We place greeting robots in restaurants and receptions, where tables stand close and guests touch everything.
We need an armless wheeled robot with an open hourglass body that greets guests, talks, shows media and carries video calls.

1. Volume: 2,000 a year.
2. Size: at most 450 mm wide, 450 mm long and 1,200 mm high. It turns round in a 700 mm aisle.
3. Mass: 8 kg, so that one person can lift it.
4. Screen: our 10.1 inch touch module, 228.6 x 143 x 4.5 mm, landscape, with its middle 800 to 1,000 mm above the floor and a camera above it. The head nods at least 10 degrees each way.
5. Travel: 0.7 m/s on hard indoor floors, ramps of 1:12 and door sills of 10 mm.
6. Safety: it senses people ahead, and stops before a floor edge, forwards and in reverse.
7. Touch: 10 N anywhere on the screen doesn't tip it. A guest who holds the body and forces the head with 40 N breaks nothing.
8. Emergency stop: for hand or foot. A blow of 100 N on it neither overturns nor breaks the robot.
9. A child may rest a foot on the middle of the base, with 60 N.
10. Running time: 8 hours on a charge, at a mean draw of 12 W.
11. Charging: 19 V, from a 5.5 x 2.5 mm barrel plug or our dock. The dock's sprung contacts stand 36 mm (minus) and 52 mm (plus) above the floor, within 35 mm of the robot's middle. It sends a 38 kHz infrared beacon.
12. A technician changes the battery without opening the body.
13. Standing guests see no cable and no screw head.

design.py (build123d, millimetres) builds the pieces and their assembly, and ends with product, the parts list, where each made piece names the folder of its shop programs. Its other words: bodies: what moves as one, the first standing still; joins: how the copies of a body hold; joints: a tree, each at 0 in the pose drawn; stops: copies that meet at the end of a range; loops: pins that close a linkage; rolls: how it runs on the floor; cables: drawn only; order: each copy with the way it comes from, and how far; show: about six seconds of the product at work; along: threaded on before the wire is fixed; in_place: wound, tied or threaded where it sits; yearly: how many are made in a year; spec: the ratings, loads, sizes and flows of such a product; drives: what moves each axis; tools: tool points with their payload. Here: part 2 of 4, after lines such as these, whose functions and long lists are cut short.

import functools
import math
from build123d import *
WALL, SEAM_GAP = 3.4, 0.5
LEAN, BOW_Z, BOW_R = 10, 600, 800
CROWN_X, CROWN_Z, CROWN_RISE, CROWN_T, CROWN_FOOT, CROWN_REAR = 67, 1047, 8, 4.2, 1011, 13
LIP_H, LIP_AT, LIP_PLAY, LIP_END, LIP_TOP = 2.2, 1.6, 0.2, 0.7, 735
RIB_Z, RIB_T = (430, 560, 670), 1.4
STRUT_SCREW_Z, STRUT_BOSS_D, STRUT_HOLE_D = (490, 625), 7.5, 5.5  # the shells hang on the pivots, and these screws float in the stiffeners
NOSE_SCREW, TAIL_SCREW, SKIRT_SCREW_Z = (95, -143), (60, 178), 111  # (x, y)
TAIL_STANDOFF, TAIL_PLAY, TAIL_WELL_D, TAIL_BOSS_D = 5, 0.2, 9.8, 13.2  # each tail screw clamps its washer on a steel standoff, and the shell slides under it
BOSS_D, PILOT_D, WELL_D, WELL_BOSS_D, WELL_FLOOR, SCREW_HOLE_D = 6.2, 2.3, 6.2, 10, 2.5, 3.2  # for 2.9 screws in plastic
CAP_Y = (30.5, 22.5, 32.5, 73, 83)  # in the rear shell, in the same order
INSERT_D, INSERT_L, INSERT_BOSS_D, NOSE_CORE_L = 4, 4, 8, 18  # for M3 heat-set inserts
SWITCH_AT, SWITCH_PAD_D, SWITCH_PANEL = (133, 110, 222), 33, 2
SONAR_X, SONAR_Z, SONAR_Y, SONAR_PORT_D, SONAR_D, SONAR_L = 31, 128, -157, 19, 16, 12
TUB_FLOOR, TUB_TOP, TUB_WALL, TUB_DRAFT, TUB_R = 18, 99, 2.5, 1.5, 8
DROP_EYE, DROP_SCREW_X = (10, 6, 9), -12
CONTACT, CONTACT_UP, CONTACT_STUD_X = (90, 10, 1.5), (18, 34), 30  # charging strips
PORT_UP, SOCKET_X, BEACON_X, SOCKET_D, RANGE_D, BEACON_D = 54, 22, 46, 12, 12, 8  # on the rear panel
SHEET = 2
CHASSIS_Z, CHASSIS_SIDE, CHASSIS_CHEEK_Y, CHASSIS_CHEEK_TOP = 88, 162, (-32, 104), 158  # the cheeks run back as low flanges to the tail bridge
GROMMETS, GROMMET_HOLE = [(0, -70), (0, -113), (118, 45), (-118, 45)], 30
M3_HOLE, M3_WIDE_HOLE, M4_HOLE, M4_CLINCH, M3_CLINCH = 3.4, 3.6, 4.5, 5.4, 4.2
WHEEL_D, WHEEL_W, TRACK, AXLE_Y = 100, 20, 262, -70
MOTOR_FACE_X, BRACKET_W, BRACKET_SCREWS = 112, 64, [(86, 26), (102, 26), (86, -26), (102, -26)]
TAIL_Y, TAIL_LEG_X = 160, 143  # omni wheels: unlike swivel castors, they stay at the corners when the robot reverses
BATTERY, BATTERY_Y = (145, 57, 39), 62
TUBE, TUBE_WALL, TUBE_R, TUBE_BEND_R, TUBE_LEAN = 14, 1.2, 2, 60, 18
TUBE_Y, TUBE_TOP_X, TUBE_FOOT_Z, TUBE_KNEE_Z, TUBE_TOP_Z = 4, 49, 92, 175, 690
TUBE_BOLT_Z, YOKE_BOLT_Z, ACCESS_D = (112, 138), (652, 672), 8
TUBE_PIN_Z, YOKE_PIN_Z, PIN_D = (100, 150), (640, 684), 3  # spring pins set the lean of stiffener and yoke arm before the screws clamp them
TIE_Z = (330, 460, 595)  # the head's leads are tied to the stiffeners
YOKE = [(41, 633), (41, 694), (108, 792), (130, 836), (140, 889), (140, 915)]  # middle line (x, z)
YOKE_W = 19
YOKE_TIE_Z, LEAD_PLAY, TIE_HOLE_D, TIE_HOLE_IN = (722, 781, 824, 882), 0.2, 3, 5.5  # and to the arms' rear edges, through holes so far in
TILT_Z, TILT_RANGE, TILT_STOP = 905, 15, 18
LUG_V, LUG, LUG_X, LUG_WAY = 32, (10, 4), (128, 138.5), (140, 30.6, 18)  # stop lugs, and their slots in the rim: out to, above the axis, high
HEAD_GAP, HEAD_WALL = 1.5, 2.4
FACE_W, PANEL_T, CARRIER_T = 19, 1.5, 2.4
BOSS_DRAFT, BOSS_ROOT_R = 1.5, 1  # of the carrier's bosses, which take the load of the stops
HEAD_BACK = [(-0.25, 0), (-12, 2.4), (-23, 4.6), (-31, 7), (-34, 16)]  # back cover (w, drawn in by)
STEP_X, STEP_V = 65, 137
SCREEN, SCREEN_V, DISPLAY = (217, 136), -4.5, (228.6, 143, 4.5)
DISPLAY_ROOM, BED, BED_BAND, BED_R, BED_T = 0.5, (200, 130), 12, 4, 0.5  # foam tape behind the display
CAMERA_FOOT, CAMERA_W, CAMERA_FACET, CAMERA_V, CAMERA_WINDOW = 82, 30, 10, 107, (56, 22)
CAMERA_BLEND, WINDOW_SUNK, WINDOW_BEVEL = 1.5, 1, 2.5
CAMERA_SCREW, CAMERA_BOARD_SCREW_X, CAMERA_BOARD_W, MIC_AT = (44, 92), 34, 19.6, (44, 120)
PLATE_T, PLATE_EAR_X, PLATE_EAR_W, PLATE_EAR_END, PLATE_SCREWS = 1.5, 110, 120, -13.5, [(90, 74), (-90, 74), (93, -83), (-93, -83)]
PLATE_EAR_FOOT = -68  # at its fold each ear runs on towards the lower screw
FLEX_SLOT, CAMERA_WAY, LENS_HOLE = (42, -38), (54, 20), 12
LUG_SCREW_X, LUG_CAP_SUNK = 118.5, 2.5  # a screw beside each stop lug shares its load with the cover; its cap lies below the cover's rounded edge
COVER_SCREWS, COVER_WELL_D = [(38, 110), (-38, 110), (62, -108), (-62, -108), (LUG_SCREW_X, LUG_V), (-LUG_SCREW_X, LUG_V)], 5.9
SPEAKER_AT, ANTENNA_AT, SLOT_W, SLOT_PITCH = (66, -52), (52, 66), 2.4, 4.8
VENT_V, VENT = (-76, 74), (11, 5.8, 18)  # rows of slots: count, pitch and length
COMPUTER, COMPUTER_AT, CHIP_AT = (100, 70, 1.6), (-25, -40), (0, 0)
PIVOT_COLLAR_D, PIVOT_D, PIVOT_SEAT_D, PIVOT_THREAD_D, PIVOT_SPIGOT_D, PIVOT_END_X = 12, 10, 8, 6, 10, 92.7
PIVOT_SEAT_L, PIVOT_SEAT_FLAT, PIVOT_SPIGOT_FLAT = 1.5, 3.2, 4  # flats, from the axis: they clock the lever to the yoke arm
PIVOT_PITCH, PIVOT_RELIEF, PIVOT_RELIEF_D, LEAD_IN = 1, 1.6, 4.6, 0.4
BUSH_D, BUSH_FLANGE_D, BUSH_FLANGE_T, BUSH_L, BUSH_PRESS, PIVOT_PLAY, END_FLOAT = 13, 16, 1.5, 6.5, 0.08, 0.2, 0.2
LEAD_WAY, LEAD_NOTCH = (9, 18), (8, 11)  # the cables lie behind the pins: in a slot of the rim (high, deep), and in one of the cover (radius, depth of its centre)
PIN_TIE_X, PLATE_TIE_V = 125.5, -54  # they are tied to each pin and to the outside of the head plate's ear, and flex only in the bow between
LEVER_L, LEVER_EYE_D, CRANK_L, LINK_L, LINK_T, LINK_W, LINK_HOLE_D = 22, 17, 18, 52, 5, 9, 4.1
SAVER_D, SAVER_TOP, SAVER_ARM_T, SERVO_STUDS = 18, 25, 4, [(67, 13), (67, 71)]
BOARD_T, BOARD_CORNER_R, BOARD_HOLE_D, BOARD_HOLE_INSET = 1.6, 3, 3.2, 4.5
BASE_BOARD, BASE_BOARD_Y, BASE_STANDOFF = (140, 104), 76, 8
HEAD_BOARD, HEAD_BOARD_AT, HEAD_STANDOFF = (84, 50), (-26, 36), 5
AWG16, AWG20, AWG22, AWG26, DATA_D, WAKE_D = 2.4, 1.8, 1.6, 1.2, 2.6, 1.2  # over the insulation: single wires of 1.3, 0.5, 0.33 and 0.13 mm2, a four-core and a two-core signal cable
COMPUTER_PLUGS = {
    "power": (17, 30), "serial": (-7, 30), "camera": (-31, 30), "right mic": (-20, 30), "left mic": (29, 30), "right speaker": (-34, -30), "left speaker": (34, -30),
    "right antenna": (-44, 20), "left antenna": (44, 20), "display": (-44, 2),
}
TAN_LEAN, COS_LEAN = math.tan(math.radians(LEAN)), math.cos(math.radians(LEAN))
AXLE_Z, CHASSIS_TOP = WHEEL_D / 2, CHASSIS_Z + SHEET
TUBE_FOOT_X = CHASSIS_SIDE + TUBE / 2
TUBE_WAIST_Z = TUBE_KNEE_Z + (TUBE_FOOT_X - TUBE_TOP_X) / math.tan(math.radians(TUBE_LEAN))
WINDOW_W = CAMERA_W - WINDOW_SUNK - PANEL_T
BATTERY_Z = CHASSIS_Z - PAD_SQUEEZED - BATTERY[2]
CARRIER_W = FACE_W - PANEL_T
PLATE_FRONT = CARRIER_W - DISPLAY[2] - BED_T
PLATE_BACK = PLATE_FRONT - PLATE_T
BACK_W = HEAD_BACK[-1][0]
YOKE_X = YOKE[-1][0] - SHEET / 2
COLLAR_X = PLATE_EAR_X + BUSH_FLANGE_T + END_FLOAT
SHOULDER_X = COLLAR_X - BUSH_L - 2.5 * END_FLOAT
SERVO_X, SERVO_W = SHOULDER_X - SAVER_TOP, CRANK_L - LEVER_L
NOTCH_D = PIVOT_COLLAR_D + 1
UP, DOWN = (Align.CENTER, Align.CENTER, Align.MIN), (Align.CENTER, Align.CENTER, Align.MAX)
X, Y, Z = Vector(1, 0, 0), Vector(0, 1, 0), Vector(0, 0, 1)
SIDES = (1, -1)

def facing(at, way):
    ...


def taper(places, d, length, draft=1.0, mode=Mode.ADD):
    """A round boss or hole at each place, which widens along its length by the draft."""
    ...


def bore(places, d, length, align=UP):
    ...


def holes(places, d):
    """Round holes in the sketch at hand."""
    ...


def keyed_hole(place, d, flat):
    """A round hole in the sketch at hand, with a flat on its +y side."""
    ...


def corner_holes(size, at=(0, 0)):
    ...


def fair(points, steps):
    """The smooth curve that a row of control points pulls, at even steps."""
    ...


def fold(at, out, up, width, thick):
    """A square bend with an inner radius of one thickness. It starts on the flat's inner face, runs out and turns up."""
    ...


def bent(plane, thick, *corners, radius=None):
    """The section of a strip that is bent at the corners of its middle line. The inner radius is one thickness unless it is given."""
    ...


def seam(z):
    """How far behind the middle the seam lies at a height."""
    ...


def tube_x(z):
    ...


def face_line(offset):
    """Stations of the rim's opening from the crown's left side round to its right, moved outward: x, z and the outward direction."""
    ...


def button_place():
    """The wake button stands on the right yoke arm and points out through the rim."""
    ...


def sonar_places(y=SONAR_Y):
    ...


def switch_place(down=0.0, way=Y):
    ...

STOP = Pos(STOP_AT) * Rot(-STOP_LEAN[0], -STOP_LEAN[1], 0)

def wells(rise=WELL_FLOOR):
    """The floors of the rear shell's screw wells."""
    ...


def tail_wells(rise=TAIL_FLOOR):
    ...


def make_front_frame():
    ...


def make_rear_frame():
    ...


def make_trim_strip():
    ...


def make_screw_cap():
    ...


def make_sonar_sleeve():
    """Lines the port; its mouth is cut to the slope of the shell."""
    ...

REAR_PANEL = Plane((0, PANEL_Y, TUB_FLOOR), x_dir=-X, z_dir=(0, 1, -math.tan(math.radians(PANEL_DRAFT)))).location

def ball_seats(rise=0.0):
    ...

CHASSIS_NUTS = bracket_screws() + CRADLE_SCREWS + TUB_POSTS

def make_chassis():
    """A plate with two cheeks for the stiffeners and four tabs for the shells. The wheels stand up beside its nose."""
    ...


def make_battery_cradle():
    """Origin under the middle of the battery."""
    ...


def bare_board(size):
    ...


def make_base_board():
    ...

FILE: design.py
def make_stiffener():
    """The square tube in a strut, in its own plane y = 0."""
    with BuildPart() as tube:
        with BuildLine(Plane.XZ) as path:
            FilletPolyline(*((tube_x(z), z) for z in (TUBE_FOOT_Z, TUBE_KNEE_Z, TUBE_WAIST_Z, TUBE_TOP_Z)), radius=TUBE_BEND_R)
        with BuildSketch(Plane((TUBE_FOOT_X, 0, TUBE_FOOT_Z))):
            RectangleRounded(TUBE, TUBE, TUBE_R)
            RectangleRounded(TUBE - 2 * TUBE_WALL, TUBE - 2 * TUBE_WALL, TUBE_R - TUBE_WALL, mode=Mode.SUBTRACT)
        sweep(path=path.line)
        bore([facing((tube_x(z) - TUBE, 0, z), X) for z in TUBE_BOLT_Z + YOKE_BOLT_Z], M4_HOLE, 2 * TUBE)
        bore([facing((tube_x(z), 0, z), X) for z in TUBE_BOLT_Z + YOKE_BOLT_Z], ACCESS_D, TUBE)  # the screws' heads pass the outer wall
        bore([facing((tube_x(z) - TUBE, 0, z), X) for z in TUBE_PIN_Z + YOKE_PIN_Z], PIN_D, 2 * TUBE)
        bore([facing((tube_x(z), -TUBE, z), Y) for z in STRUT_SCREW_Z], STRUT_HOLE_D, 2 * TUBE)
    return tube.part


def yoke_stations():
    """A yoke arm seen from the side: its middle (y, z) and its width."""
    return [(TUBE_Y, YOKE[0][1], TUBE), (TUBE_Y, YOKE[1][1] + 5, TUBE), *((seam(z), z, YOKE_W) for z in (YOKE[2][1] - 5, YOKE[-2][1] + 5, TILT_Z))]


def yoke_edge(z, hand=1):
    """On a yoke arm's rear edge at a height: x points back, y out of the robot, and z along the edge."""
    read = lambda line, at: next(a + (b - a) * (at - z0) / (z1 - z0) for (a, z0), (b, z1) in zip(line, line[1:]) if at <= z1)
    low, high = (Vector(hand * read(YOKE, at), read([(y + wide / 2, h) for y, h, wide in yoke_stations()], at), at) for at in (z, z + 1))
    along = (high - low).normalized()
    return Plane(low, x_dir=Y - along * along.Y, z_dir=along * -hand).location


def make_right_yoke_arm():
    """Runs from the stiffener's top up the channel of the rim, and leans back with it."""
    with BuildPart() as arm:
        extrude(bent(Plane.XZ, SHEET, *YOKE), amount=100, both=True)
        with BuildSketch(Plane.YZ):
            with BuildLine():
                stations = yoke_stations()
                Polyline(*((y - wide / 2, z) for y, z, wide in stations[::-1]), *((y + wide / 2, z) for y, z, wide in stations))
                ThreePointArc((seam(TILT_Z) + YOKE_W / 2, TILT_Z), (seam(TILT_Z), TILT_Z + YOKE_W / 2), (seam(TILT_Z) - YOKE_W / 2, TILT_Z))
            make_face()
            keyed_hole(Location((seam(TILT_Z), TILT_Z), 90 - LEAN), PIVOT_SPIGOT_D, PIVOT_SPIGOT_FLAT)
            holes([(TUBE_Y, z) for z in YOKE_PIN_Z], PIN_D)
            holes([(TUBE_Y, z) for z in YOKE_BOLT_Z], M4_CLINCH)
        extrude(amount=200, both=True, mode=Mode.INTERSECT)
        bore([yoke_edge(z) * facing((-TIE_HOLE_IN, -SHEET, 0), Y) for z in YOKE_TIE_Z], TIE_HOLE_D, 2 * SHEET)
    return arm.part


def make_left_yoke_arm():
    with BuildPart() as arm:
        add(make_right_yoke_arm())
        mirror(about=Plane.YZ, mode=Mode.REPLACE)
    return arm.part


# ---------------------------------------------------------------- head

def head_outline(w, inset):
    """The head's outline at a depth w: the apple, and the step for the camera. In front it draws in, most at the top, so that it passes the rim as it tilts."""
    front, points = max(w, 0), []
    for x, z, nx, nz in face_line(0):
        less = HEAD_GAP + inset + 1.6 * max(nz, 0) + front * (0.06 + 0.035 * abs(nz))
        points.append(Vector(x - nx * less, (z - TILT_Z) / COS_LEAN - nz * less, w))
    x, top = STEP_X - inset - 0.03 * front, STEP_V - inset - 0.03 * front
    a, b = points[-3], points[-1]
    right = a + (b - a) * ((x - a.X) / (b.X - a.X))
    left = Vector(-x, right.Y, w)
    points = [left, *points[3:-3], right]
    corners = [Vector(x, top - CROWN_RISE, w), Vector(0, top, w), Vector(-x, top - CROWN_RISE, w)]
    spacing = [0, *(1.9 + k for k in range(len(points) - 2)), len(points) + 0.8]
    return Wire([Edge.make_spline(points, parameters=spacing), Edge.make_line(right, corners[0]), Edge.make_three_point_arc(*corners), Edge.make_line(corners[2], left)])


def head_band(*levels):
    return Solid.make_loft([head_outline(w, inset) for w, inset in levels], ruled=True)


def cover_body(wall):
    """The back cover's outside or, with a wall, the room in it."""
    levels = [(w + wall * share, inset + wall * (1 - 0.5 * share)) for (w, inset), share in zip(HEAD_BACK, (0, 0, 0.15, 0.7, 1))]
    return Solid.make_loft([head_outline(w, inset) for w, inset in fair(levels, 3)])


def lead_notch(grow=0.0):
    """The section of the cover's slots. Each takes a pivot pin and, behind it, a cable that is already plugged in."""
    r, centre = LEAD_NOTCH[0] + grow, -LEAD_NOTCH[1]
    with BuildSketch(Plane.YZ) as notch:
        with BuildLine():
            Polyline((r, centre), (r + 1, 2 * LIP_H), (-r - 1, 2 * LIP_H), (-r, centre))
            ThreePointArc((-r, centre), (0, centre - r), (r, centre))
        make_face()
    return notch.sketch


def make_display_carrier():
    under = CARRIER_W - CARRIER_T
    with BuildPart() as carrier:
        add(head_band((SEAM_GAP / 2, 0), (CARRIER_W, 0)))
        with BuildSketch(Plane.XY.offset(SEAM_GAP / 2)):  # stop lugs
            with Locations(*((hand * sum(LUG_X) / 2, LUG_V) for hand in SIDES)):
                RectangleRounded(LUG_X[1] - LUG_X[0], LUG[0], 1)
        extrude(amount=LUG[1], taper=1)
        add(head_band((0, HEAD_WALL), (under, HEAD_WALL)), mode=Mode.SUBTRACT)
        add(head_band((0, 1.2), (LIP_H + LIP_PLAY, 1.2)), mode=Mode.SUBTRACT)  # rebate for the cover's lip
        taper([Pos(x, v, PLATE_FRONT) for x, v in PLATE_SCREWS], INSERT_BOSS_D, under - PLATE_FRONT)
        taper([Pos(x, v, 0) for x, v in COVER_SCREWS], BOSS_D, under, BOSS_DRAFT)
        fillet(carrier.edges().filter_by(GeomType.CIRCLE).filter_by(lambda edge: edge.is_closed).group_by(Axis.Z)[-1], BOSS_ROOT_R)
        bore([Pos(x, v, 0) for x, v in COVER_SCREWS], PILOT_D, under)
        with BuildSketch():
            with Locations((0, SCREEN_V)):
                RectangleRounded(DISPLAY[0] + 2 * DISPLAY_ROOM, DISPLAY[1] + 2 * DISPLAY_ROOM, DISPLAY_ROOM)
        extrude(amount=CARRIER_W, mode=Mode.SUBTRACT)
        with BuildSketch(Plane.XY.offset(under)):
            with Locations((0, CAMERA_V)):  # way for the camera's and the microphones' leads
                RectangleRounded(*CAMERA_WAY, 3)
            with Locations(*((hand * CAMERA_SCREW[0], CAMERA_SCREW[1]) for hand in SIDES)):
                Circle(1.25)
        extrude(amount=3, mode=Mode.SUBTRACT)
        bore([Pos(x, v, PLATE_FRONT) for x, v in PLATE_SCREWS], INSERT_D, CARRIER_W)
        bore([facing((-200, 0, 0), X)], NOTCH_D, 400)  # the pivot pins pass between carrier and cover
    return carrier.part


def make_face_panel():
    with BuildPart() as panel:
        with BuildSketch():
            add(Face(Pos(Z=-CARRIER_W) * head_outline(CARRIER_W, 0.1)))
            with Locations((0, CAMERA_FOOT - 0.3)):
                Rectangle(2 * STEP_X - 0.4, 100, align=(Align.CENTER, Align.MIN), mode=Mode.SUBTRACT)
            with Locations((0, SCREEN_V)):
                RectangleRounded(*SCREEN, 1, mode=Mode.SUBTRACT)
        extrude(amount=PANEL_T)
    return panel.part


def make_display_bed():
    with BuildPart() as bed:
        with BuildSketch():
            RectangleRounded(*BED, BED_R)
            RectangleRounded(BED[0] - 2 * BED_BAND, BED[1] - 2 * BED_BAND, BED_R, mode=Mode.SUBTRACT)
        extrude(amount=BED_T)
    return bed.part


def camera_body(*levels):
    """Through levels of (w, drawn in at top and foot, drawn in at the sides)."""
    wires = []
    for w, inset, facet in levels:
        x, top, foot = STEP_X - 0.5 - facet, STEP_V - 0.5 - inset, CAMERA_FOOT + inset
        drop = CROWN_RISE * (x / STEP_X) ** 2
        p = [Vector(u, v, w) for u, v in ((-x, foot), (-x, top - drop), (0, top), (x, top - drop), (x, foot))]
        wires.append(Wire([Edge.make_line(p[0], p[1]), Edge.make_three_point_arc(*p[1:4]), Edge.make_line(p[3], p[4]), Edge.make_line(p[4], p[0])]))
    return Solid.make_loft(wires, ruled=True)


def make_camera_housing():
    wall, knee = 2, CARRIER_W + 6
    inside, board = CAMERA_W - wall, CAMERA_BOARD_W + BOARD_T
    screws = [Pos(hand * CAMERA_SCREW[0], CAMERA_SCREW[1], CARRIER_W) for hand in SIDES]
    posts = [Pos(hand * CAMERA_BOARD_SCREW_X, CAMERA_V, board) for hand in SIDES]
    mics = [Pos(hand * MIC_AT[0], MIC_AT[1], inside) for hand in SIDES]
    with BuildPart() as housing:
        add(camera_body((CARRIER_W, 0, 0), (knee, 0.4, 0.4), (CAMERA_W, 1.2, CAMERA_FACET)))
        fillet([e for e in housing.edges() if abs(e.center().Z - knee) < 0.1 and abs(e.center().X) > 1], 2 * CAMERA_BLEND)
        fillet(housing.edges().group_by(Axis.Z)[-1], CAMERA_BLEND)
        add(camera_body((CARRIER_W - 1, wall - 0.1, wall - 0.1), (knee - 1.2, wall + 0.3, wall + 0.3), (inside, wall + 1, CAMERA_FACET + 0.6)), mode=Mode.SUBTRACT)
        with BuildSketch(Plane.XY.offset(inside)):  # ledge behind the window
            with Locations((0, CAMERA_V)):
                RectangleRounded(CAMERA_WINDOW[0] + 4, CAMERA_WINDOW[1] + 4, 4)
        extrude(amount=-1.2 - WINDOW_SUNK)
        taper(screws, 4.6, inside - CARRIER_W)
        taper(posts, 4.6, inside - board)
        with Locations(*mics):
            Cylinder(MIC_D / 2 + 1.3, MIC_H, align=DOWN)
            Cylinder(MIC_D / 2 + 0.05, MIC_H, align=DOWN, mode=Mode.SUBTRACT)
        bore(screws, 1.8, inside - CARRIER_W)
        bore(posts, 1.8, inside - board)
        bore(mics, 1.5, wall)
        for w, grow in ((WINDOW_W, 0.15), (WINDOW_W + PANEL_T, 0.2), (CAMERA_W, WINDOW_BEVEL)):  # the window's seat, and the bevel round it
            with BuildSketch(Plane((0, CAMERA_V, w))):
                RectangleRounded(CAMERA_WINDOW[0] + 2 * grow, CAMERA_WINDOW[1] + 2 * grow, 2 + grow)
        loft(ruled=True, mode=Mode.SUBTRACT)
        bore([Pos(0, CAMERA_V, WINDOW_W)], LENS_HOLE, 3, DOWN)
    return housing.part


def make_camera_window():
    with BuildPart() as window:
        with BuildSketch():
            RectangleRounded(*CAMERA_WINDOW, 2)
        extrude(amount=PANEL_T)
    return window.part


def make_head_cover():
    inside = BACK_W + HEAD_WALL
    speakers = [(hand * SPEAKER_AT[0], SPEAKER_AT[1], inside) for hand in SIDES]
    with BuildPart() as room:
        add(cover_body(HEAD_WALL))
        add(head_band((-SEAM_GAP / 2, HEAD_WALL), (LIP_H, HEAD_WALL - 0.15)))
        taper([facing((x, v, 0), -Z) for x, v in COVER_SCREWS], WELL_BOSS_D, -BACK_W, 0.6, Mode.SUBTRACT)
        with BuildSketch(Plane.XY.offset(-WELL_FLOOR)):  # a rib from the well beside each lug to the wall
            with Locations(*((hand * (LUG_SCREW_X + LUG_X[1]) / 2, LUG_V) for hand in SIDES)):
                Rectangle(LUG_X[1] - LUG_SCREW_X, RIB_T)
        extrude(amount=BACK_W, taper=-0.6, mode=Mode.SUBTRACT)
    with BuildPart() as cover:
        add(cover_body(0))
        add(head_band((-SEAM_GAP / 2, 1.2 + LIP_PLAY), (LIP_H, 1.2 + LIP_PLAY)))
        add(room.part, mode=Mode.SUBTRACT)
        with Locations(*speakers):  # a ring locates each speaker, on a step that keeps its cone free
            Cylinder(SPEAKER_D / 2 + 1.6, 3, align=UP)
            Cylinder(SPEAKER_D / 2 - SPEAKER_RIM / 2, 3, align=UP, mode=Mode.SUBTRACT)
        bore([Pos(x, v, w + 1) for x, v, w in speakers], SPEAKER_D + 0.4, 3)
        taper([facing((x, v, -WELL_FLOOR), -Z) for x, v in COVER_SCREWS], COVER_WELL_D, -BACK_W, 0.6, Mode.SUBTRACT)
        bore([Pos(x, v, 0) for x, v in COVER_SCREWS], SCREW_HOLE_D, WELL_FLOOR + 1, DOWN)
        with BuildSketch(Plane.XY.offset(BACK_W)):
            for x, v, _ in speakers:
                for k in range(-3, 4):
                    with Locations((x, v + k * SLOT_PITCH)):
                        SlotOverall(2 * math.sqrt(16.5**2 - (k * SLOT_PITCH) ** 2), SLOT_W)
            with Locations(*((0, v) for v in VENT_V)):
                with GridLocations(VENT[1], 0, VENT[0], 1):
                    SlotOverall(VENT[2], SLOT_W, rotation=90)
        extrude(amount=HEAD_WALL + 0.5, mode=Mode.SUBTRACT)
        extrude(lead_notch(), amount=200, both=True, mode=Mode.SUBTRACT)
    return cover.part


def make_head_plate():
    """Backs the display, carries the boards and spreads their heat. Its ears hold the pivot bushes, lead their load to the screws, and keep the leads off the linkage."""
    t, ear, foot = PLATE_T, PLATE_EAR_W, PLATE_EAR_FOOT
    x = PLATE_EAR_X - 2 * t
    with BuildPart() as plate:
        with BuildSketch(Plane.XY.offset(PLATE_BACK)) as flat:
            half = [(99, -90), (x - 3, -72), (x - 3, foot), (x, foot), (x, ear / 2), (x - 3, ear / 2), (x - 3, 66), (94, 80)]
            Polygon(*half, *((-u, v) for u, v in half[::-1]), align=None)
            fillet([v for v in flat.vertices() if not foot - 1 < v.Y < ear / 2 + 1], 6)
            fillet([v for v in flat.vertices() if foot - 1 < v.Y < ear / 2 + 1 and abs(v.X) < x - 1], 2)
            with Locations(FLEX_SLOT):
                RectangleRounded(8, 36, 2, mode=Mode.SUBTRACT)
            holes(PLATE_SCREWS, M3_WIDE_HOLE)
            holes(corner_holes(COMPUTER, COMPUTER_AT) + corner_holes(HEAD_BOARD, HEAD_BOARD_AT), M3_CLINCH)
            holes(SERVO_STUDS, 3)
        extrude(amount=t)
        for hand in SIDES:
            fold((hand * x, (ear / 2 + foot) / 2, PLATE_BACK), X * hand, -Z, ear / 2 - foot, t)
            with BuildSketch(Plane.YZ.offset(hand * (PLATE_EAR_X - t / 2))) as flange:
                Polygon((8, PLATE_EAR_END), (ear / 2, PLATE_BACK - 9), (ear / 2, PLATE_BACK - t), (foot, PLATE_BACK - t), (foot, PLATE_BACK - 9), (-ear / 2, PLATE_EAR_END), align=None)
                fillet([v for v in flange.vertices() if v.Y < PLATE_BACK - 2 * t], 4)
                holes([(PLATE_TIE_V, PLATE_EAR_END + TIE_HOLE_IN)], TIE_HOLE_D)
            extrude(amount=t / 2, both=True)
        bore([facing((-200, 0, 0), X)], BUSH_D, 400)  # reamed after bending
    return plate.part


def make_pivot_pin():
    """Origin on the collar's face toward the head; the spigot sits in the yoke arm."""
    end, shoulder, back = COLLAR_X - PIVOT_END_X, COLLAR_X - SHOULDER_X, COLLAR_X - YOKE_X
    with BuildPart() as pin:
        Cylinder(PIVOT_THREAD_D / 2, end, align=UP)  # M6
        Cylinder((PIVOT_SEAT_D - PIVOT_PLAY) / 2, shoulder + PIVOT_SEAT_L, align=UP)
        Cylinder((PIVOT_D - PIVOT_PLAY) / 2, shoulder, align=UP)
        Cylinder(PIVOT_COLLAR_D / 2, -back, align=DOWN)
        Cylinder((PIVOT_SPIGOT_D - PIVOT_PLAY) / 2, SHEET - back, align=DOWN)
        chamfer(pin.edges().group_by(Axis.Z)[0] + pin.edges().group_by(Axis.Z)[-1], LEAD_IN)
        with Locations((0, 0, shoulder + PIVOT_SEAT_L)):  # thread relief
            Cylinder(PIVOT_D / 2, PIVOT_RELIEF, align=UP, mode=Mode.SUBTRACT)
            Cylinder(PIVOT_RELIEF_D / 2, PIVOT_RELIEF, align=UP)
        for flat, z, toward in ((PIVOT_SEAT_FLAT, shoulder, Align.MIN), (PIVOT_SPIGOT_FLAT, back, Align.MAX)):
            with Locations((0, flat - PIVOT_PLAY / 2, z)):
                Box(PIVOT_COLLAR_D, PIVOT_COLLAR_D, SHEET + 1, align=(Align.CENTER, Align.MIN, toward), mode=Mode.SUBTRACT)
    return pin.part


def make_pivot_bush():
    """Origin under the flange."""
    with BuildPart() as bush:
        Cylinder(BUSH_FLANGE_D / 2, BUSH_FLANGE_T, align=DOWN)
        Cylinder((BUSH_D + BUSH_PRESS) / 2, BUSH_L - BUSH_FLANGE_T, align=UP)
        Hole(PIVOT_D / 2)
        chamfer(bush.edges().group_by(Axis.Z)[-1] + bush.edges().group_by(Axis.Z)[0], LEAD_IN)
    return bush.part


def make_tilt_lever():
    """Keyed on the right pin, and clamped against its shoulder. The servo pushes the head off it."""
    with BuildPart() as lever:
        with BuildSketch() as outline:
            Circle(LEVER_EYE_D / 2)
            with Locations((0, -LEVER_L / 2)):
                SlotCenterToCenter(LEVER_L, LINK_W + 1, rotation=90)
            fillet([v for v in outline.vertices() if -LEVER_EYE_D / 2 < v.Y < -1], 4)
            keyed_hole(Pos(), PIVOT_SEAT_D, PIVOT_SEAT_FLAT)
            holes([(0, -LEVER_L)], 3.1)
        extrude(amount=SHEET)
    return lever.part


def make_tilt_link():
    with BuildPart() as link:
        with BuildSketch():
            SlotCenterToCenter(LINK_L, LINK_W)
            holes([(hand * LINK_L / 2, 0) for hand in SIDES], LINK_HOLE_D)
        extrude(amount=LINK_T)
    return link.part


def servo_ears():
    """The servo's four ear holes, along and across its case."""
    return [(SERVO_AXIS - SERVO_L / 2 + sx * SERVO_HOLES[0] / 2, sy * SERVO_HOLES[1] / 2) for sx in SIDES for sy in SIDES]


def make_servo_bracket():
    """In the head's axes. The servo lies in a fork of its web."""
    low, high = SERVO_STUDS[0][1] - 6, SERVO_STUDS[1][1] + 6
    x, w = SERVO_X - SHEET / 2, PLATE_BACK - SHEET / 2
    with BuildPart() as bracket:
        extrude(bent(Plane.XZ.offset(-low), SHEET, (SERVO_STUDS[0][0] - 7, w), (x, w), (x, SERVO_W - SERVO_WIDE / 2 - 1)), amount=high - low, dir=Y)
        fillet(bracket.edges().filter_by(Axis.X).group_by(Axis.Z)[0] + bracket.edges().filter_by(Axis.Z).group_by(Axis.X)[0], 4)
        with BuildSketch(Plane.XY.offset(PLATE_BACK)):
            with Locations((SERVO_X, LINK_L + SERVO_AXIS - SERVO_L / 2)):
                RectangleRounded(7 * SHEET, SERVO_L + 0.6, 1)
        extrude(amount=-2 * SERVO_WIDE, mode=Mode.SUBTRACT)
        bore([facing((SERVO_X, LINK_L + along, SERVO_W + over), -X) for along, over in servo_ears()], SCREW_HOLE_D, SHEET)
        bore([Pos(sx, v, PLATE_BACK) for sx, v in SERVO_STUDS], 3.4, SHEET, DOWN)
    return bracket.part


# ---------------------------------------------------------------- bought units

MOTOR_D, MOTOR_CAN_D, MOTOR_GEAR_L, MOTOR_CAN_L, MOTOR_ENCODER_L = 36, 35.8, 33, 57, 14
MOTOR_SHAFT, MOTOR_FLAT, MOTOR_FLAT_L, MOTOR_SHAFT_L = 8, 7, 15, 20
MOTOR_BOSS, MOTOR_BOSS_H, MOTOR_PCD, MOTOR_TAPPED = 22, 2.5, 28, 7
MOTOR_PLUG = (0, -0.2 * MOTOR_CAN_D, -MOTOR_GEAR_L - MOTOR_CAN_L - MOTOR_ENCODER_L - 2)
OMNI_D, OMNI_W, OMNI_HUB_D, OMNI_ROLLERS, ROLLER_D, ROLLER_L, ROLLER_PIN, ROLLER_ROOM = 50, 29, 47, 4, 13, 20, 3, 0.5
TAIL_AXLE_D, TAIL_AXLE_L, TAIL_AXLE_THREAD, TAIL_AXLE_NECK, TAIL_AXLE_END = 8, 30, 6, 2.6, 11  # ISO 7379
BALL_D, BALL_CUP, BALL_H, BALL_LIP, BALL_STEM, BALL_STEM_L = 15, 24, 21.5, 16.4, 6, 15
PIN_L, PIN_WALL, PIN_SLOT = TUBE + SHEET, 0.6, 0.36
SERVO_L, SERVO_WIDE, SERVO_EARS, SERVO_EAR_T, SERVO_HOLES, SERVO_AXIS = 40.4, 20, 54.5, 2.5, (49.5, 10), 10.1
SERVO_UP, SERVO_DOWN, SERVO_COLLAR_H, SERVO_SPLINE, SERVO_SPLINE_H = 10, 26.7, 1.6, 5.9, 3.8
SHOULDER_D, SHOULDER_L = 4, 6
STOP_HOLE, STOP_D, STOP_COLLAR, STOP_HEAD, STOP_RISE, STOP_TRAVEL, STOP_NECK, STOP_DEEP = 16.5, 16, 20, 30, 27, 4, 9.5, 28
ROCKER_HOLE, ROCKER_BEZEL, ROCKER_DEPTH, ROCKER_BALL, ROCKER_TIP = 20, 23, 14, 16.6, 10

STOP_TAB, ROCKER_TAB, SOCKET_L = (4.4, 6.65), (0, 3.5), 14
SPEAKER_D, SPEAKER_H, SPEAKER_RIM, SPEAKER_CUP = 40, 5.5, 2.6, 17
MIC_D, MIC_H = 6, 2.7
BUTTON_BODY, BUTTON_D, BUTTON_H, BUTTON_TRAVEL = (6, 6, 3.5), 3.5, 9.5, 0.25
CHIP, THERMAL_PAD_T = (14, 14, 1.5), 2.5
BATTERY_SOCKET = (64, -BATTERY[1] / 2 - 3, BATTERY[2] / 2)
DROP_PLUG_X, RANGE_L, BEACON_L = 11, 12, 10
TAG_T, TAG_EYE, TAG_NUT_H = 0.3, 10.5, 2.4
GROMMET_BORE, GROMMET_D, GROMMET_FLANGE = 24, 37, 2.2
WASHER_T, TAIL_WASHER_T = 1.6, 0.8  # ISO 7089 and 7093: M6 and M8, and M3
TIE_W, TIE_T, TIE_HEAD = 2.5, 1, (5, 3.6, 4.7)
MINI_TIE_W, MINI_TIE_T, MINI_TIE_HEAD, MINI_TIE_REACH = 1.8, 0.8, (2.4, 3.4, 3.2), 4.4


def make_gearbox():
    with BuildPart() as box:
        Cylinder(MOTOR_D / 2, MOTOR_GEAR_L, align=DOWN)
        chamfer(box.edges(), 0.4)
        with BuildSketch(Plane.XY.offset(-MOTOR_TAPPED - 1), Plane.XY.offset(2 - MOTOR_GEAR_L)):  # joints of front cover, ring gear and motor flange
            Circle(MOTOR_D / 2)
            Circle(MOTOR_D / 2 - 0.4, mode=Mode.SUBTRACT)
        extrude(amount=0.5, mode=Mode.SUBTRACT)
        Cylinder(MOTOR_BOSS / 2, MOTOR_BOSS_H, align=UP)
        with PolarLocations(MOTOR_PCD / 2, 4, 45):
            Cylinder(1.5, 2 * MOTOR_TAPPED, mode=Mode.SUBTRACT)
        Cylinder(MOTOR_SHAFT / 2 + 0.1, 2 * MOTOR_TAPPED, mode=Mode.SUBTRACT)
    return box.part


def make_motor():
    end = -MOTOR_GEAR_L - MOTOR_CAN_L
    with BuildPart() as motor:
        with Locations((0, 0, end)):
            Cylinder(MOTOR_CAN_D / 2, MOTOR_CAN_L, align=UP)
            fillet(motor.edges().group_by(Axis.Z)[0], 1)
            Cylinder(0.45 * MOTOR_CAN_D, MOTOR_ENCODER_L, align=DOWN)  # encoder under its cap
        with Locations((0, 0, end + 0.45 * MOTOR_CAN_L)):
            Cylinder(MOTOR_CAN_D / 2 + 0.08, 0.6 * MOTOR_CAN_L)  # flux ring
        with Locations(MOTOR_PLUG):  # JST XH, six ways
            Box(17.4, 5.8, 5)
            with Locations((0, 0, -1)):
                Box(15.8, 4.2, 4, mode=Mode.SUBTRACT)
    return motor.part


def make_motor_shaft():
    with BuildPart() as shaft:
        with Locations((0, 0, MOTOR_SHAFT_L)):
            Cylinder(MOTOR_SHAFT / 2, MOTOR_SHAFT_L + MOTOR_TAPPED, align=DOWN)
        chamfer(shaft.edges().group_by(Axis.Z)[-1], 0.4)
        with Locations((MOTOR_FLAT, 0, MOTOR_SHAFT_L)):
            Box(MOTOR_SHAFT, MOTOR_SHAFT, MOTOR_FLAT_L, align=DOWN, mode=Mode.SUBTRACT)
    return shaft.part


def make_omni_wheel():
    r, pitch = OMNI_D / 2, (OMNI_D - ROLLER_D) / 2
    end = math.sqrt(r**2 - (ROLLER_L / 2) ** 2) - pitch
    places = [Rot(0, 0, 180 / OMNI_ROLLERS * k) * facing((pitch, 0, (-1) ** k * OMNI_W / 4), Y) for k in range(2 * OMNI_ROLLERS)]
    with BuildPart() as roller:
        with BuildSketch(Plane.XZ):
            with BuildLine():
                Polyline((end, ROLLER_L / 2), (0, ROLLER_L / 2), (0, -ROLLER_L / 2), (end, -ROLLER_L / 2))
                ThreePointArc((end, -ROLLER_L / 2), (ROLLER_D / 2, 0), (end, ROLLER_L / 2))
            make_face()
        revolve(axis=Axis.Z)
        Cylinder(ROLLER_PIN / 2, ROLLER_L + 4 * ROLLER_ROOM)
    with BuildPart() as wheel:
        Cylinder(OMNI_HUB_D / 2, OMNI_W - ROLLER_D / 2)
        with Locations(*places):
            Box(ROLLER_D + 2 * ROLLER_ROOM, ROLLER_D + 2 * ROLLER_ROOM, ROLLER_L + 2 * ROLLER_ROOM, mode=Mode.SUBTRACT)
            add(roller.part)
        Cylinder(TAIL_AXLE_D, OMNI_W)
        Hole(TAIL_AXLE_D / 2 + 0.05)
    return wheel.part


def make_tail_axle():
    """Origin on its shoulder."""
    with BuildPart() as screw:
        with Locations((0, 0, TAIL_AXLE_L)):
            Cylinder(6.5, 5.5, align=UP)
        chamfer(screw.edges().group_by(Axis.Z)[-1], 0.6)
        hexagon_socket(TAIL_AXLE_L + 5.5, 4, 3.3)
        Cylinder(TAIL_AXLE_D / 2, TAIL_AXLE_L, align=UP)
        Cylinder(2.3, TAIL_AXLE_NECK, align=DOWN)
        with Locations((0, 0, -TAIL_AXLE_END)):
            Cylinder(TAIL_AXLE_THREAD / 2, TAIL_AXLE_END - TAIL_AXLE_NECK, align=UP)
        chamfer(screw.edges().group_by(Axis.Z)[0], 0.6)
    return screw.part


def make_ball_castor():
    """Origin on its seat."""
    middle = BALL_H - BALL_D / 2
    with BuildPart() as cup:
        Cylinder(BALL_CUP / 2, middle, align=DOWN)
        fillet(cup.edges().group_by(Axis.Z)[-1], 3)
        with Locations((0, 0, -middle)):
            Cone(BALL_D / 2 + 0.6, BALL_CUP / 2, BALL_LIP - middle, align=DOWN)  # the cover that keeps the ball in
            Sphere(BALL_D / 2 + 0.1, mode=Mode.SUBTRACT)
        Cylinder(BALL_STEM / 2, BALL_STEM_L, align=UP)
        chamfer(cup.edges().group_by(Axis.Z)[-1], 0.6)
    return cup.part


def make_castor_ball():
    with BuildPart() as ball:
        with Locations((0, 0, BALL_D / 2 - BALL_H)):
            Sphere(BALL_D / 2)
    return ball.part


def make_spring_pin():
    """As fitted; free, it is 3.4 across."""
    with BuildPart() as pin:
        Cylinder(PIN_D / 2, PIN_L, align=DOWN)
        chamfer(pin.edges().filter_by(GeomType.CIRCLE), PIN_WALL / 2)
        Hole(PIN_D / 2 - PIN_WALL)
        Box(PIN_SLOT, PIN_D, PIN_L, align=(Align.CENTER, Align.MAX, Align.MAX), mode=Mode.SUBTRACT)
    return pin.part


def make_servo_case():
    middle = SERVO_AXIS - SERVO_L / 2
    with BuildPart() as case:
        with BuildSketch(Plane.XY.offset(-SERVO_DOWN)):
            with Locations((middle, 0)):
                RectangleRounded(SERVO_L, SERVO_WIDE, 1)
        extrude(amount=SERVO_DOWN + SERVO_UP)
        with BuildSketch():
            with Locations((middle, 0)):
                RectangleRounded(SERVO_EARS, SERVO_WIDE, 1.6)
            holes(servo_ears(), 4.4)
        extrude(amount=SERVO_EAR_T)
        with BuildSketch(Plane.XY.offset(SERVO_UP)):
            Circle(6.5)
            with Locations((-8, 0)):
                Circle(5)
        extrude(amount=SERVO_COLLAR_H)
        bore([Pos(Z=SERVO_UP + SERVO_COLLAR_H)], SERVO_SPLINE + 0.4, 2, DOWN)
        with Locations((SERVO_AXIS, 0, 4 - SERVO_DOWN)):  # where the lead comes out
            Box(3, 5, 1.9, mode=Mode.SUBTRACT)
    return case.part


def make_servo_output():
    with BuildPart() as output:
        with Locations((0, 0, SERVO_UP + SERVO_COLLAR_H + SERVO_SPLINE_H)):
            Cylinder(SERVO_SPLINE / 2, SERVO_SPLINE_H + 2, align=DOWN)
            with PolarLocations(SERVO_SPLINE / 2, 25):
                Box(0.6, 0.3, SERVO_SPLINE_H - 0.4, align=DOWN, mode=Mode.SUBTRACT)
            Hole(1.5, SERVO_SPLINE_H + 1)
    return output.part


def make_servo_saver():
    """In the servo's axes; it fits the 25-tooth spline. A sprung cam in its drum lets the arm give way, and brings it back to the middle."""
    seat = SERVO_UP + SERVO_COLLAR_H + SERVO_SPLINE_H
    with BuildPart() as saver:
        with BuildSketch(Plane.XY.offset(SAVER_TOP)):
            with Locations((0, -CRANK_L / 2)):
                SlotCenterToCenter(CRANK_L, LINK_W, rotation=90)
        extrude(amount=-SAVER_ARM_T)
        with Locations((0, 0, SAVER_TOP)):
            Cylinder(SAVER_D / 2, SAVER_TOP - seat + 3.3, align=DOWN)
        bore([Pos(Z=seat)], SERVO_SPLINE + 0.06, 4, DOWN)
        with Locations((0, 0, seat)):
            with PolarLocations(SERVO_SPLINE / 2, 25):
                Box(0.5, 0.24, 3.2, align=DOWN)
        bore([Pos(Z=seat)], SCREW_HOLE_D, SAVER_TOP)
        bore([Pos(Z=SAVER_TOP)], 6.4, SAVER_ARM_T, DOWN)
        bore([Pos(0, -CRANK_L, SAVER_TOP)], 3, SAVER_ARM_T, DOWN)
    return saver.part


def make_shoulder_screw():
    with BuildPart() as screw:
        with Locations((0, 0, SHOULDER_L)):
            Cylinder(3.5, 3, align=UP)
        chamfer(screw.edges().group_by(Axis.Z)[-1], 0.3)
        hexagon_socket(SHOULDER_L + 3, 2, 1.5)
        Cylinder(SHOULDER_D / 2, SHOULDER_L, align=UP)
        Cylinder(1.1, 1.5, align=DOWN)
        with Locations((0, 0, -1.5)):
            Cylinder(1.5, 5.5, align=DOWN)
        chamfer(screw.edges().group_by(Axis.Z)[0], 0.3)
    return screw.part


def make_stop_body():
    with BuildPart() as body:
        Cylinder(STOP_COLLAR / 2, 5, align=UP)
        fillet(body.edges().group_by(Axis.Z)[-1], 1.2)
        Cylinder(STOP_D / 2, STOP_NECK, align=DOWN)
        bore([Pos()], 13.4, 5)
    return body.part


def make_stop_head():
    with BuildPart() as head:
        with Locations((0, 0, STOP_RISE)):
            Cylinder(STOP_HEAD / 2, 14, align=DOWN)
            fillet(head.edges().group_by(Axis.Z)[-1], 7)
            fillet(head.edges().group_by(Axis.Z)[0], 1.5)
            Cylinder(6.55, STOP_RISE - STOP_TRAVEL - 0.2, align=DOWN)
    return head.part


def make_stop_nut():
    with BuildPart() as nut:
        with BuildSketch(Plane.XY.offset(-SWITCH_PANEL)):
            Circle(STOP_COLLAR / 2)
            with PolarLocations(STOP_COLLAR / 2, 12):
                Circle(1, mode=Mode.SUBTRACT)
            Circle(STOP_D / 2, mode=Mode.SUBTRACT)
        extrude(amount=-4)
    return nut.part


def make_stop_contacts():
    with BuildPart() as contacts:
        with BuildSketch(Plane.XY.offset(-STOP_NECK)):
            RectangleRounded(STOP_COLLAR, STOP_COLLAR, 2)
        extrude(amount=-6)
        with Locations((0, 0, -STOP_DEEP)):
            with GridLocations(2 * STOP_TAB[0], 0, 2, 1):
                Box(8.5, 17.8, STOP_DEEP - STOP_NECK - 6, align=UP)
            with GridLocations(2 * STOP_TAB[0], 2 * STOP_TAB[1], 2, 2):
                Box(2.8, 0.5, 6, align=DOWN)
    return contacts.part


def make_rocker_body():
    r = ROCKER_HOLE / 2 - 0.15
    with BuildPart() as body:
        Cylinder(ROCKER_BEZEL / 2, 2, align=UP)
        fillet(body.edges().group_by(Axis.Z)[-1], 1)
        Cylinder(r, ROCKER_DEPTH, align=DOWN)
        with BuildSketch(Plane.XZ):  # sprung wings
            for hand in SIDES:
                Polygon(*((hand * (r + x), z) for x, z in ((-1, -0.8), (-0.25, -0.8), (-0.25, -SWITCH_PANEL), (0.65, -SWITCH_PANEL - 0.1), (-0.2, 1 - ROCKER_DEPTH), (-1, 1 - ROCKER_DEPTH))[::hand]), align=None)
        extrude(amount=2.5, both=True)
        Sphere(ROCKER_BALL / 2 + 0.2, mode=Mode.SUBTRACT)
        with Locations(*((0, hand * ROCKER_TAB[1], -ROCKER_DEPTH) for hand in SIDES)):
            Box(4.8, 0.8, 8, align=DOWN)
    return body.part


def make_rocker():
    r = ROCKER_BALL / 2
    with BuildPart() as rocker:
        with Locations(Rot(ROCKER_TIP, 0, 0)):
            Sphere(r)
            with Locations((0, 0, -r / 2)):
                Box(2 * r, 2 * r, r, align=DOWN, mode=Mode.SUBTRACT)
            for hand, align in ((1, Align.MIN), (-1, Align.MAX)):
                with Locations(Location((0, 0, 1.8), (hand * ROCKER_TIP, 0, 0))):
                    Box(3 * r, 3 * r, 2 * r, align=(Align.CENTER, align, Align.MIN), mode=Mode.SUBTRACT)
    return rocker.part


def make_charge_socket():
    with BuildPart() as socket:
        Cylinder(SOCKET_D / 2, SOCKET_L, align=DOWN)
        Box(SOCKET_D, 11, 2 * SOCKET_L, mode=Mode.INTERSECT)
        Cylinder(6.9, 2, align=UP)
        chamfer(socket.edges().group_by(Axis.Z)[-1], 0.5)
        bore([Pos(Z=2)], 6.3, 10, DOWN)  # for a 5.5 x 2.5 barrel plug
        with Locations((0, 0, -8)):
            Cylinder(1.22, 9, align=UP)
        with Locations(*((0, y, -SOCKET_L) for y in (-4, 0, 4))):
            Box(2.2, 0.4, 4.5, align=DOWN)
    return socket.part


def make_battery():
    with BuildPart() as pack:
        Box(*BATTERY, align=UP)
        fillet(pack.edges().filter_by(Axis.X), 8)
        fillet(pack.faces().filter_by(Axis.X).edges(), 2)
        with Locations(BATTERY_SOCKET):  # three poles: plus, minus and thermistor
            Box(12, 4, 8, align=(Align.CENTER, Align.MIN, Align.CENTER))
    return pack.part


def make_drop_sensor():
    """Origin in the middle of its eye, which looks down."""
    with BuildPart() as sensor:
        Box(*DROP_EYE, align=UP)
        bore([Pos(hand * 2.2, 0) for hand in SIDES], 3, 1)
        with BuildSketch(Plane.XY.offset(DROP_EYE[2])):
            RectangleRounded(32, 12, 1.5)
            holes([(DROP_SCREW_X, 0)], 2.4)
        extrude(amount=BOARD_T)
        with Locations((DROP_PLUG_X, 0, DROP_EYE[2] + BOARD_T)):
            Box(4.5, 8, 6, align=UP)
    return sensor.part


def barrel_sensor(d, length):
    """A sensor in a threaded barrel for a panel."""
    with BuildPart() as sensor:
        Cylinder(d / 2 + 1, 1.5, align=UP)
        fillet(sensor.edges().group_by(Axis.Z)[-1], 1)
        Cylinder(d / 2, length, align=DOWN)
        chamfer(sensor.edges().group_by(Axis.Z)[0], 0.6)
        bore([Pos(Z=1.5)], d - 3, 0.5, DOWN)
    return sensor.part


def make_sonar():
    with BuildPart() as sonar:
        Cylinder(SONAR_D / 2, SONAR_L, align=DOWN)
        fillet(sonar.edges(), 0.5)
        bore([Pos()], SONAR_D - 3, 0.8, DOWN)
        with Locations((0, 0, -0.8)):
            Cone(3.5, 1, 0.7, align=UP)
        with Locations(*((hand * 5, 0, -SONAR_L) for hand in SIDES)):
            Cylinder(0.5, 5, align=DOWN)
    return sonar.part


def make_button_body():
    with BuildPart() as body:
        Box(*BUTTON_BODY, align=UP)
        bore([Pos(Z=1.5)], BUTTON_D + 0.2, 3)
    return body.part


def make_button():
    with BuildPart() as button:
        with Locations((0, 0, BUTTON_H)):
            Cylinder(BUTTON_D / 2, BUTTON_H - 1.5 - BUTTON_TRAVEL, align=DOWN)
        fillet(button.edges().group_by(Axis.Z)[-1], 0.3)
    return button.part


def make_display():
    """Origin in the middle of its back."""
    with BuildPart() as display:
        Box(*DISPLAY, align=UP)
        with Locations((FLEX_SLOT[0], FLEX_SLOT[1] - SCREEN_V)):
            Box(5, 30, 1.2 + BED_T, align=DOWN)
    return display.part


def make_computer():
    """Its processor lies under the board, toward the head plate."""
    with BuildPart() as computer:
        add(bare_board(COMPUTER[:2]))
        with Locations(CHIP_AT):
            Box(*CHIP, align=DOWN)
        with Locations((0, 0, BOARD_T)):
            with Locations((14, -4)):
                Box(30, 24, 2.5, align=UP)  # radio under its shield
            with Locations((-20, 4), (-20, -12)):
                Box(13, 11, 1.2, align=UP)  # memory
            with Locations(*COMPUTER_PLUGS.values()):
                Box(7, 5, 4.5, align=UP)
    return computer.part


def make_thermal_pad():
    """Drawn free; the head plate squeezes it by a fifth."""
    with BuildPart() as pad:
        Box(CHIP[0], CHIP[1], THERMAL_PAD_T, align=DOWN)
    return pad.part


def make_camera():
    """Origin in the middle of its board's back."""
    with BuildPart() as camera:
        with BuildSketch():
            RectangleRounded(2 * CAMERA_BOARD_SCREW_X + 7, 14, 2)
            holes([(hand * CAMERA_BOARD_SCREW_X, 0) for hand in SIDES], 2.4)
        extrude(amount=BOARD_T)
        with Locations((0, 0, BOARD_T)):
            Box(10, 10, 3, align=UP)
            Cylinder(4, 5.8, align=UP)
        bore([Pos(Z=BOARD_T + 5.3)], 4, 1)
        with Locations((14, 0)):
            Box(8, 5, 3, align=DOWN)
    return camera.part


def make_microphone():
    with BuildPart() as can:
        Cylinder(MIC_D / 2, MIC_H, align=DOWN)
        fillet(can.edges(), 0.2)
        with Locations(*((hand * 1.1, 0, -MIC_H) for hand in SIDES)):
            Cylinder(0.65, 0.2, align=DOWN)
    return can.part


def make_speaker():
    """The rim's front lies on z = 0."""
    r = SPEAKER_D / 2
    with BuildPart() as speaker:
        with BuildSketch(Plane.XZ):
            Polygon((0, -SPEAKER_H), (SPEAKER_CUP / 2, -SPEAKER_H), (SPEAKER_CUP / 2, -3.5), (r - 3.3, -3.5), (r - 2.9, -1.2), (r, -1.2), (r, 0), (r - SPEAKER_RIM, 0),
                    (r - SPEAKER_RIM, -0.5), (r - 6, -0.5), (6, -2.2), (3, -1), (0, -0.6), align=None)
        revolve(axis=Axis.Z)
        with Locations((0, -12.4, -3.5)):  # solder pads
            Box(6.5, 7, 0.6, align=DOWN)
    return speaker.part


def make_antenna():
    with BuildPart() as antenna:
        with BuildSketch():
            RectangleRounded(40, 10, 1)
        extrude(amount=0.8)
    return antenna.part


def make_solder_tag():
    with BuildPart() as tag:
        with BuildSketch():
            Circle(2.75)
            with Locations((TAG_EYE / 2, 0)):
                SlotCenterToCenter(TAG_EYE, 3)
            holes([(0, 0)], 3.2)
            holes([(TAG_EYE, 0)], 1.4)
        extrude(amount=TAG_T)
    return tag.part


def make_grommet():
    """Origin on the top of the sheet."""
    with BuildPart() as grommet:
        with Locations((0, 0, 0), (0, 0, -SHEET - GROMMET_FLANGE)):
            Cylinder(GROMMET_D / 2, GROMMET_FLANGE, align=UP)
        fillet(grommet.edges().filter_by(GeomType.CIRCLE), 0.4 * GROMMET_FLANGE)
        Cylinder(GROMMET_HOLE / 2, SHEET, align=DOWN)
        Hole(GROMMET_BORE / 2)
    return grommet.part


def make_cable_tie():
    """Closed round a stiffener, whose axis is z, and the cable on its +x side."""
    with BuildPart() as tie:
        with BuildSketch():
            with Locations((DATA_D / 2, 0)):
                RectangleRounded(TUBE + DATA_D + 2 * TIE_T, TUBE + 2 * TIE_T, TUBE_R + TIE_T)
                RectangleRounded(TUBE + DATA_D, TUBE, TUBE_R, mode=Mode.SUBTRACT)
        extrude(amount=TIE_W / 2, both=True)
        with Locations((-TUBE / 2, 0)):
            Box(TIE_HEAD[1], TIE_HEAD[0], TIE_HEAD[2], align=(Align.MAX, Align.CENTER, Align.CENTER))
    return tie.part


def mini_tie(room):
    """Closed round a section, with its head at the section's +x end."""
    box = room.bounding_box()
    with BuildPart() as tie:
        with BuildSketch():
            offset(room, MINI_TIE_T)
            add(room, mode=Mode.SUBTRACT)
        extrude(amount=MINI_TIE_W / 2, both=True)
        with Locations((box.max.X + MINI_TIE_T / 4, box.center().Y)):
            Box(*MINI_TIE_HEAD, align=(Align.MIN, Align.CENTER, Align.CENTER))
    return tie.part


def edge_tie(thick, behind, beside):
    """Through a sheet's hole and round its edge, which is the z axis, with room for leads behind the edge or on the +y face."""
    with BuildSketch() as room:
        with Locations((-MINI_TIE_REACH, -thick / 2)):
            Rectangle(MINI_TIE_REACH + behind, thick + beside, align=(Align.MIN, Align.MIN))
        fillet(room.vertices().group_by(Axis.X if behind else Axis.Y)[-1], WAKE_D / 2)
    return mini_tie(room.sketch)


def make_pin_tie():
    """Closed round a pivot pin's collar, whose axis is z, and the leads on its +x side."""
    r, tip = PIVOT_COLLAR_D / 2, DATA_D / 2
    centre = r + WAKE_D + tip
    out = [X.rotate(Axis.Z, hand * math.degrees(math.acos((r - tip) / centre))) for hand in SIDES]
    with BuildSketch() as room:
        with BuildLine():
            ThreePointArc(out[0] * r, (-r, 0), out[1] * r)
            ThreePointArc(X * centre + out[0] * tip, (centre + tip, 0), X * centre + out[1] * tip)
            for side in out:
                Line(side * r, X * centre + side * tip)
        make_face()
    return mini_tie(room.sketch)


# ---------------------------------------------------------------- standard parts

def hexagon_socket(top, across, depth):
    with BuildSketch(Plane.XY.offset(top)) as socket:
        RegularPolygon(across / 2, 6, major_radius=False)
    extrude(socket.sketch, amount=-depth, mode=Mode.SUBTRACT)


def cross_recess(top, d):
    with Locations(Pos(Z=top), Pos(Z=top) * Rot(0, 0, 90)):
        Box(d, d / 4, 0.45 * d, align=DOWN, mode=Mode.SUBTRACT)


def screw_blank(d, length, head, point):
    """A shank with its point, under a head that is given as (r, z) from the rim up."""
    with BuildSketch(Plane.XZ) as half:
        Polygon((0, -length), (d / 2 - point[0], -length), (d / 2, point[1] - length), (d / 2, min(head[0][1], 0)), *head[head[0][1] < 0:], (0, head[-1][1]), align=None)
    revolve(half.sketch, axis=Axis.Z)


def button_screw(d, length):
    r, k = 0.95 * d, 0.55 * d
    with BuildPart() as screw:
        screw_blank(d, length, [(r, 0), (r, 0.15 * k), (0.9 * r, 0.4 * k), (0.7 * r, 0.75 * k), (0.42 * r, k)], (0.12 * d, 0.12 * d))
        hexagon_socket(k, {3: 2, 4: 2.5}[d], 0.6 * k)
    return screw.part


def pan_screw(d, length):
    """ISO 7045 for M3 and M4, and with a long point the screws for plastics."""
    r, k = {2.2: (2.1, 1.83), 2.9: (2.75, 2.41), 3: (2.8, 2.4), 4: (4, 3.1)}[d]
    with BuildPart() as screw:
        screw_blank(d, length, [(r, 0), (r, 0.45 * k), (0.88 * r, 0.8 * k), (0.6 * r, k)], (0.12 * d, 0.12 * d) if d in (3, 4) else (0.4 * d, 0.8 * d))
        cross_recess(k, d)
    return screw.part


def set_screw(d, length):
    with BuildPart() as screw:
        Cylinder(d / 2, length, align=DOWN)
        chamfer(screw.edges().group_by(Axis.Z)[0], 0.12 * d)
        hexagon_socket(0, d / 2, 0.39 * length)
    return screw.part


def nut(d, across, high, collar=0.0):
    """A hexagon nut; with a collar, the nylon insert's."""
    with BuildPart() as body:
        with BuildSketch():
            RegularPolygon(across / 2, 6, major_radius=False)
        extrude(amount=high)
        if collar:
            with Locations((0, 0, high)):
                Cone(0.47 * across, 0.4 * across, collar, align=UP)
        Hole(d / 2)
    return body.part


def clinch_nut(d):
    outside, high, shank = {3: (6.3, 1.5, M3_CLINCH), 4: (7.9, 2, M4_CLINCH)}[d]
    with BuildPart() as body:
        Cylinder(outside / 2, high, align=UP)
        Cylinder(shank / 2, 0.9, align=DOWN)
        Hole(d / 2)
    return body.part


def ring(inside, outside, high):
    with BuildPart() as body:
        Cylinder(outside / 2, high, align=UP)
        Hole(inside / 2)
    return body.part


def make_insert():
    with BuildPart() as insert:
        Cylinder(INSERT_D / 2, INSERT_L, align=DOWN)
        Hole(1.5)
    return insert.part


def stud(d, length):
    with BuildPart() as body:
        Cylinder(d / 2, length, align=UP)
        chamfer(body.edges().group_by(Axis.Z)[-1], 0.12 * d)
    return body.part


# ---------------------------------------------------------------- places

FLIP = Rot(180, 0, 0)
DRIVES = [Pos(Y=AXLE_Y) * Rot(0, 0, turn) * Pos(MOTOR_FACE_X, 0, AXLE_Z) for turn in (0, 180)]  # right (+x), then left
AXLES = [drive * Rot(0, 90, 0) for drive in DRIVES]
WHEEL_Z = TRACK / 2 - MOTOR_FACE_X
TAIL_AXLES = [Plane((hand * TAIL_LEG_X, TAIL_Y, OMNI_D / 2), x_dir=Z, z_dir=X * hand).location for hand in SIDES]
TAIL_WHEELS = [axle * Pos(Z=TAIL_AXLE_L / 2) for axle in TAIL_AXLES]
BALLS = ball_seats(BALL_D / 2 - BALL_H)
PACK = Pos(0, BATTERY_Y, BATTERY_Z)
BASE_PCB = Pos(0, BASE_BOARD_Y, CHASSIS_Z + BASE_STANDOFF)
PORTS = [REAR_PANEL * Pos(x, PORT_UP) for x in (SOCKET_X, 0, -BEACON_X, BEACON_X)]
TAGS = [REAR_PANEL * Pos(-CONTACT_STUD_X, up, -TUB_WALL - TAG_NUT_H) * Rot(0, 0, turn) * FLIP for up, turn in zip(CONTACT_UP, (180, 90))]
NOSE = [facing((hand * NOSE_SCREW[0], NOSE_SCREW[1], SKIRT_SCREW_Z), Y) for hand in SIDES]
TIES = [Pos(hand * tube_x(z), TUBE_Y, z) * Rot(0, 0, 90 - 90 * hand) * Rot(0, -TUBE_LEAN * (z < TUBE_WAIST_Z), 0) for z in TIE_Z for hand in SIDES]
HEAD = Pos(0, seam(TILT_Z), TILT_Z) * Rot(90 - LEAN, 0, 0)
ROCKER = switch_place()
YOKE_TIES = [yoke_edge(z, hand) for z in YOKE_TIE_Z for hand in SIDES]
PIN_TIES = [HEAD * Plane((hand * PIN_TIE_X, 0, 0), x_dir=-Z, z_dir=X).location for hand in SIDES]
PLATE_TIES = [HEAD * Plane((hand * (PLATE_EAR_X - PLATE_T / 2), PLATE_TIE_V, PLATE_EAR_END), x_dir=-Z, z_dir=-Y * hand).location for hand in SIDES]
HEAD_PCB, COMPUTER_PCB = (HEAD * Pos(*at, PLATE_FRONT - HEAD_STANDOFF) * Rot(0, 180, 0) for at in (HEAD_BOARD_AT, COMPUTER_AT))
SERVO = HEAD * Plane((SERVO_X, LINK_L, SERVO_W), x_dir=Y, z_dir=X).location
LINK_ENDS = [HEAD * Plane((SHOULDER_X, v, -LEVER_L), x_dir=Y, z_dir=X).location for v in (0, LINK_L)]
SPEAKERS = [HEAD * Pos(hand * SPEAKER_AT[0], SPEAKER_AT[1], BACK_W + HEAD_WALL + 1) * FLIP for hand in SIDES]
ANTENNAS = [HEAD * Pos(hand * ANTENNA_AT[0], ANTENNA_AT[1], BACK_W + HEAD_WALL) for hand in SIDES]
MICS = [HEAD * Pos(hand * MIC_AT[0], MIC_AT[1], CAMERA_W - 2) for hand in SIDES]


def on_pivot(x, hand=1):
    """On the tilt axis, with z toward the middle of the head."""
    return HEAD * Plane((hand * x, 0, 0), x_dir=-Y * hand, z_dir=-X * hand).location


def on_tube(heights):
    """On the outer side of both stiffeners, right and left in turn."""
    return [Plane((hand * (tube_x(z) + TUBE / 2), TUBE_Y, z), x_dir=Z, z_dir=X * hand).location for z in heights for hand in SIDES]


def bolt_circle(d):
    return list(PolarLocations(d / 2, 4, 45))


PIVOT_WASHERS = [on_pivot(SHOULDER_X - SHEET), on_pivot(SHOULDER_X - WASHER_T, -1)]

if __name__ == "__main__":
    m4x8, m3x6, tapping_13 = button_screw(4, 8), pan_screw(3, 6), pan_screw(2.9, 13)
    clinch_m3, clinch_m4, nyloc_m3, nyloc_m4 = clinch_nut(3), clinch_nut(4), nut(3, 5.5, 2.4, 1.6), nut(4, 7, 3.2, 1.8)
    assembly = Compound(children=[
        Location() * make_front_frame(),  # Front frame-1
        Location() * make_rear_frame(),  # Rear frame-1
        Location() * make_trim_strip(),  # Trim strip-1
        *[place * make_sonar_sleeve() for place in sonar_places(SONAR_Y + SONAR_L)],  # Sonar sleeve
        *[place * make_sonar() for place in sonar_places()],  # Sonar
        *[place * pan_screw(2.9, 25) for place in wells()[:4]],  # Strut screw
        *[place * tapping_13 for place in wells()[4:]],  # Rim screw
        *[place * ring(3.2, 9, TAIL_WASHER_T) for place in tail_wells(TAIL_STANDOFF - SHEET)],  # Tail washer
        *[place * m3x6 for place in tail_wells(TAIL_STANDOFF - SHEET + TAIL_WASHER_T)],  # Tail screw
        *[place * make_insert() for place in NOSE],  # Nose insert
        *[place * Pos(Z=SHEET) * button_screw(3, 6) for place in NOSE],  # Nose screw
        *[Pos(Y=CAP_Y[k // 2] - place.position.Y) * place * make_screw_cap() for k, place in enumerate(wells())],  # Frame cap
        ROCKER * make_rocker_body(),  # Power switch-1
        ROCKER * make_rocker(),  # Power rocker-1
        STOP * make_stop_body(),  # Stop body-1
        STOP * make_stop_head(),  # Stop head-1
        STOP * Pos(Z=SWITCH_PANEL - WALL) * make_stop_nut(),  # Stop nut-1
        STOP * make_stop_contacts(),  # Stop contacts-1
        button_place() * make_button_body(),  # Wake switch-1
        button_place() * make_button(),  # Wake button-1

        Location() * make_chassis(),  # Chassis-1
        *[Pos(x, y, CHASSIS_TOP) * clinch_m4 for x, y in CHASSIS_NUTS],  # Chassis nut
        *[facing((hand * (CHASSIS_SIDE - SHEET), TUBE_Y, z), -X * hand) * clinch_m4 for z in TUBE_BOLT_Z for hand in SIDES],  # Cheek nut
        *[place * ring(3, M3_CLINCH, TAIL_STANDOFF) for place in tail_wells(-SHEET)],  # Tail standoff
        *[BASE_PCB * Pos(x, y, -BASE_STANDOFF) * ring(3, M3_CLINCH, BASE_STANDOFF) for x, y in corner_holes(BASE_BOARD)],  # Base standoff
        *[Pos(x, y, CHASSIS_TOP) * make_grommet() for x, y in GROMMETS],  # Grommet
        BASE_PCB * make_base_board(),  # Base board-1
        *[BASE_PCB * Pos(x, y, BOARD_T) * m3x6 for x, y in corner_holes(BASE_BOARD)],  # Base board screw
        PACK * make_battery(),  # Battery-1
        PACK * make_battery_cradle(),  # Battery cradle-1
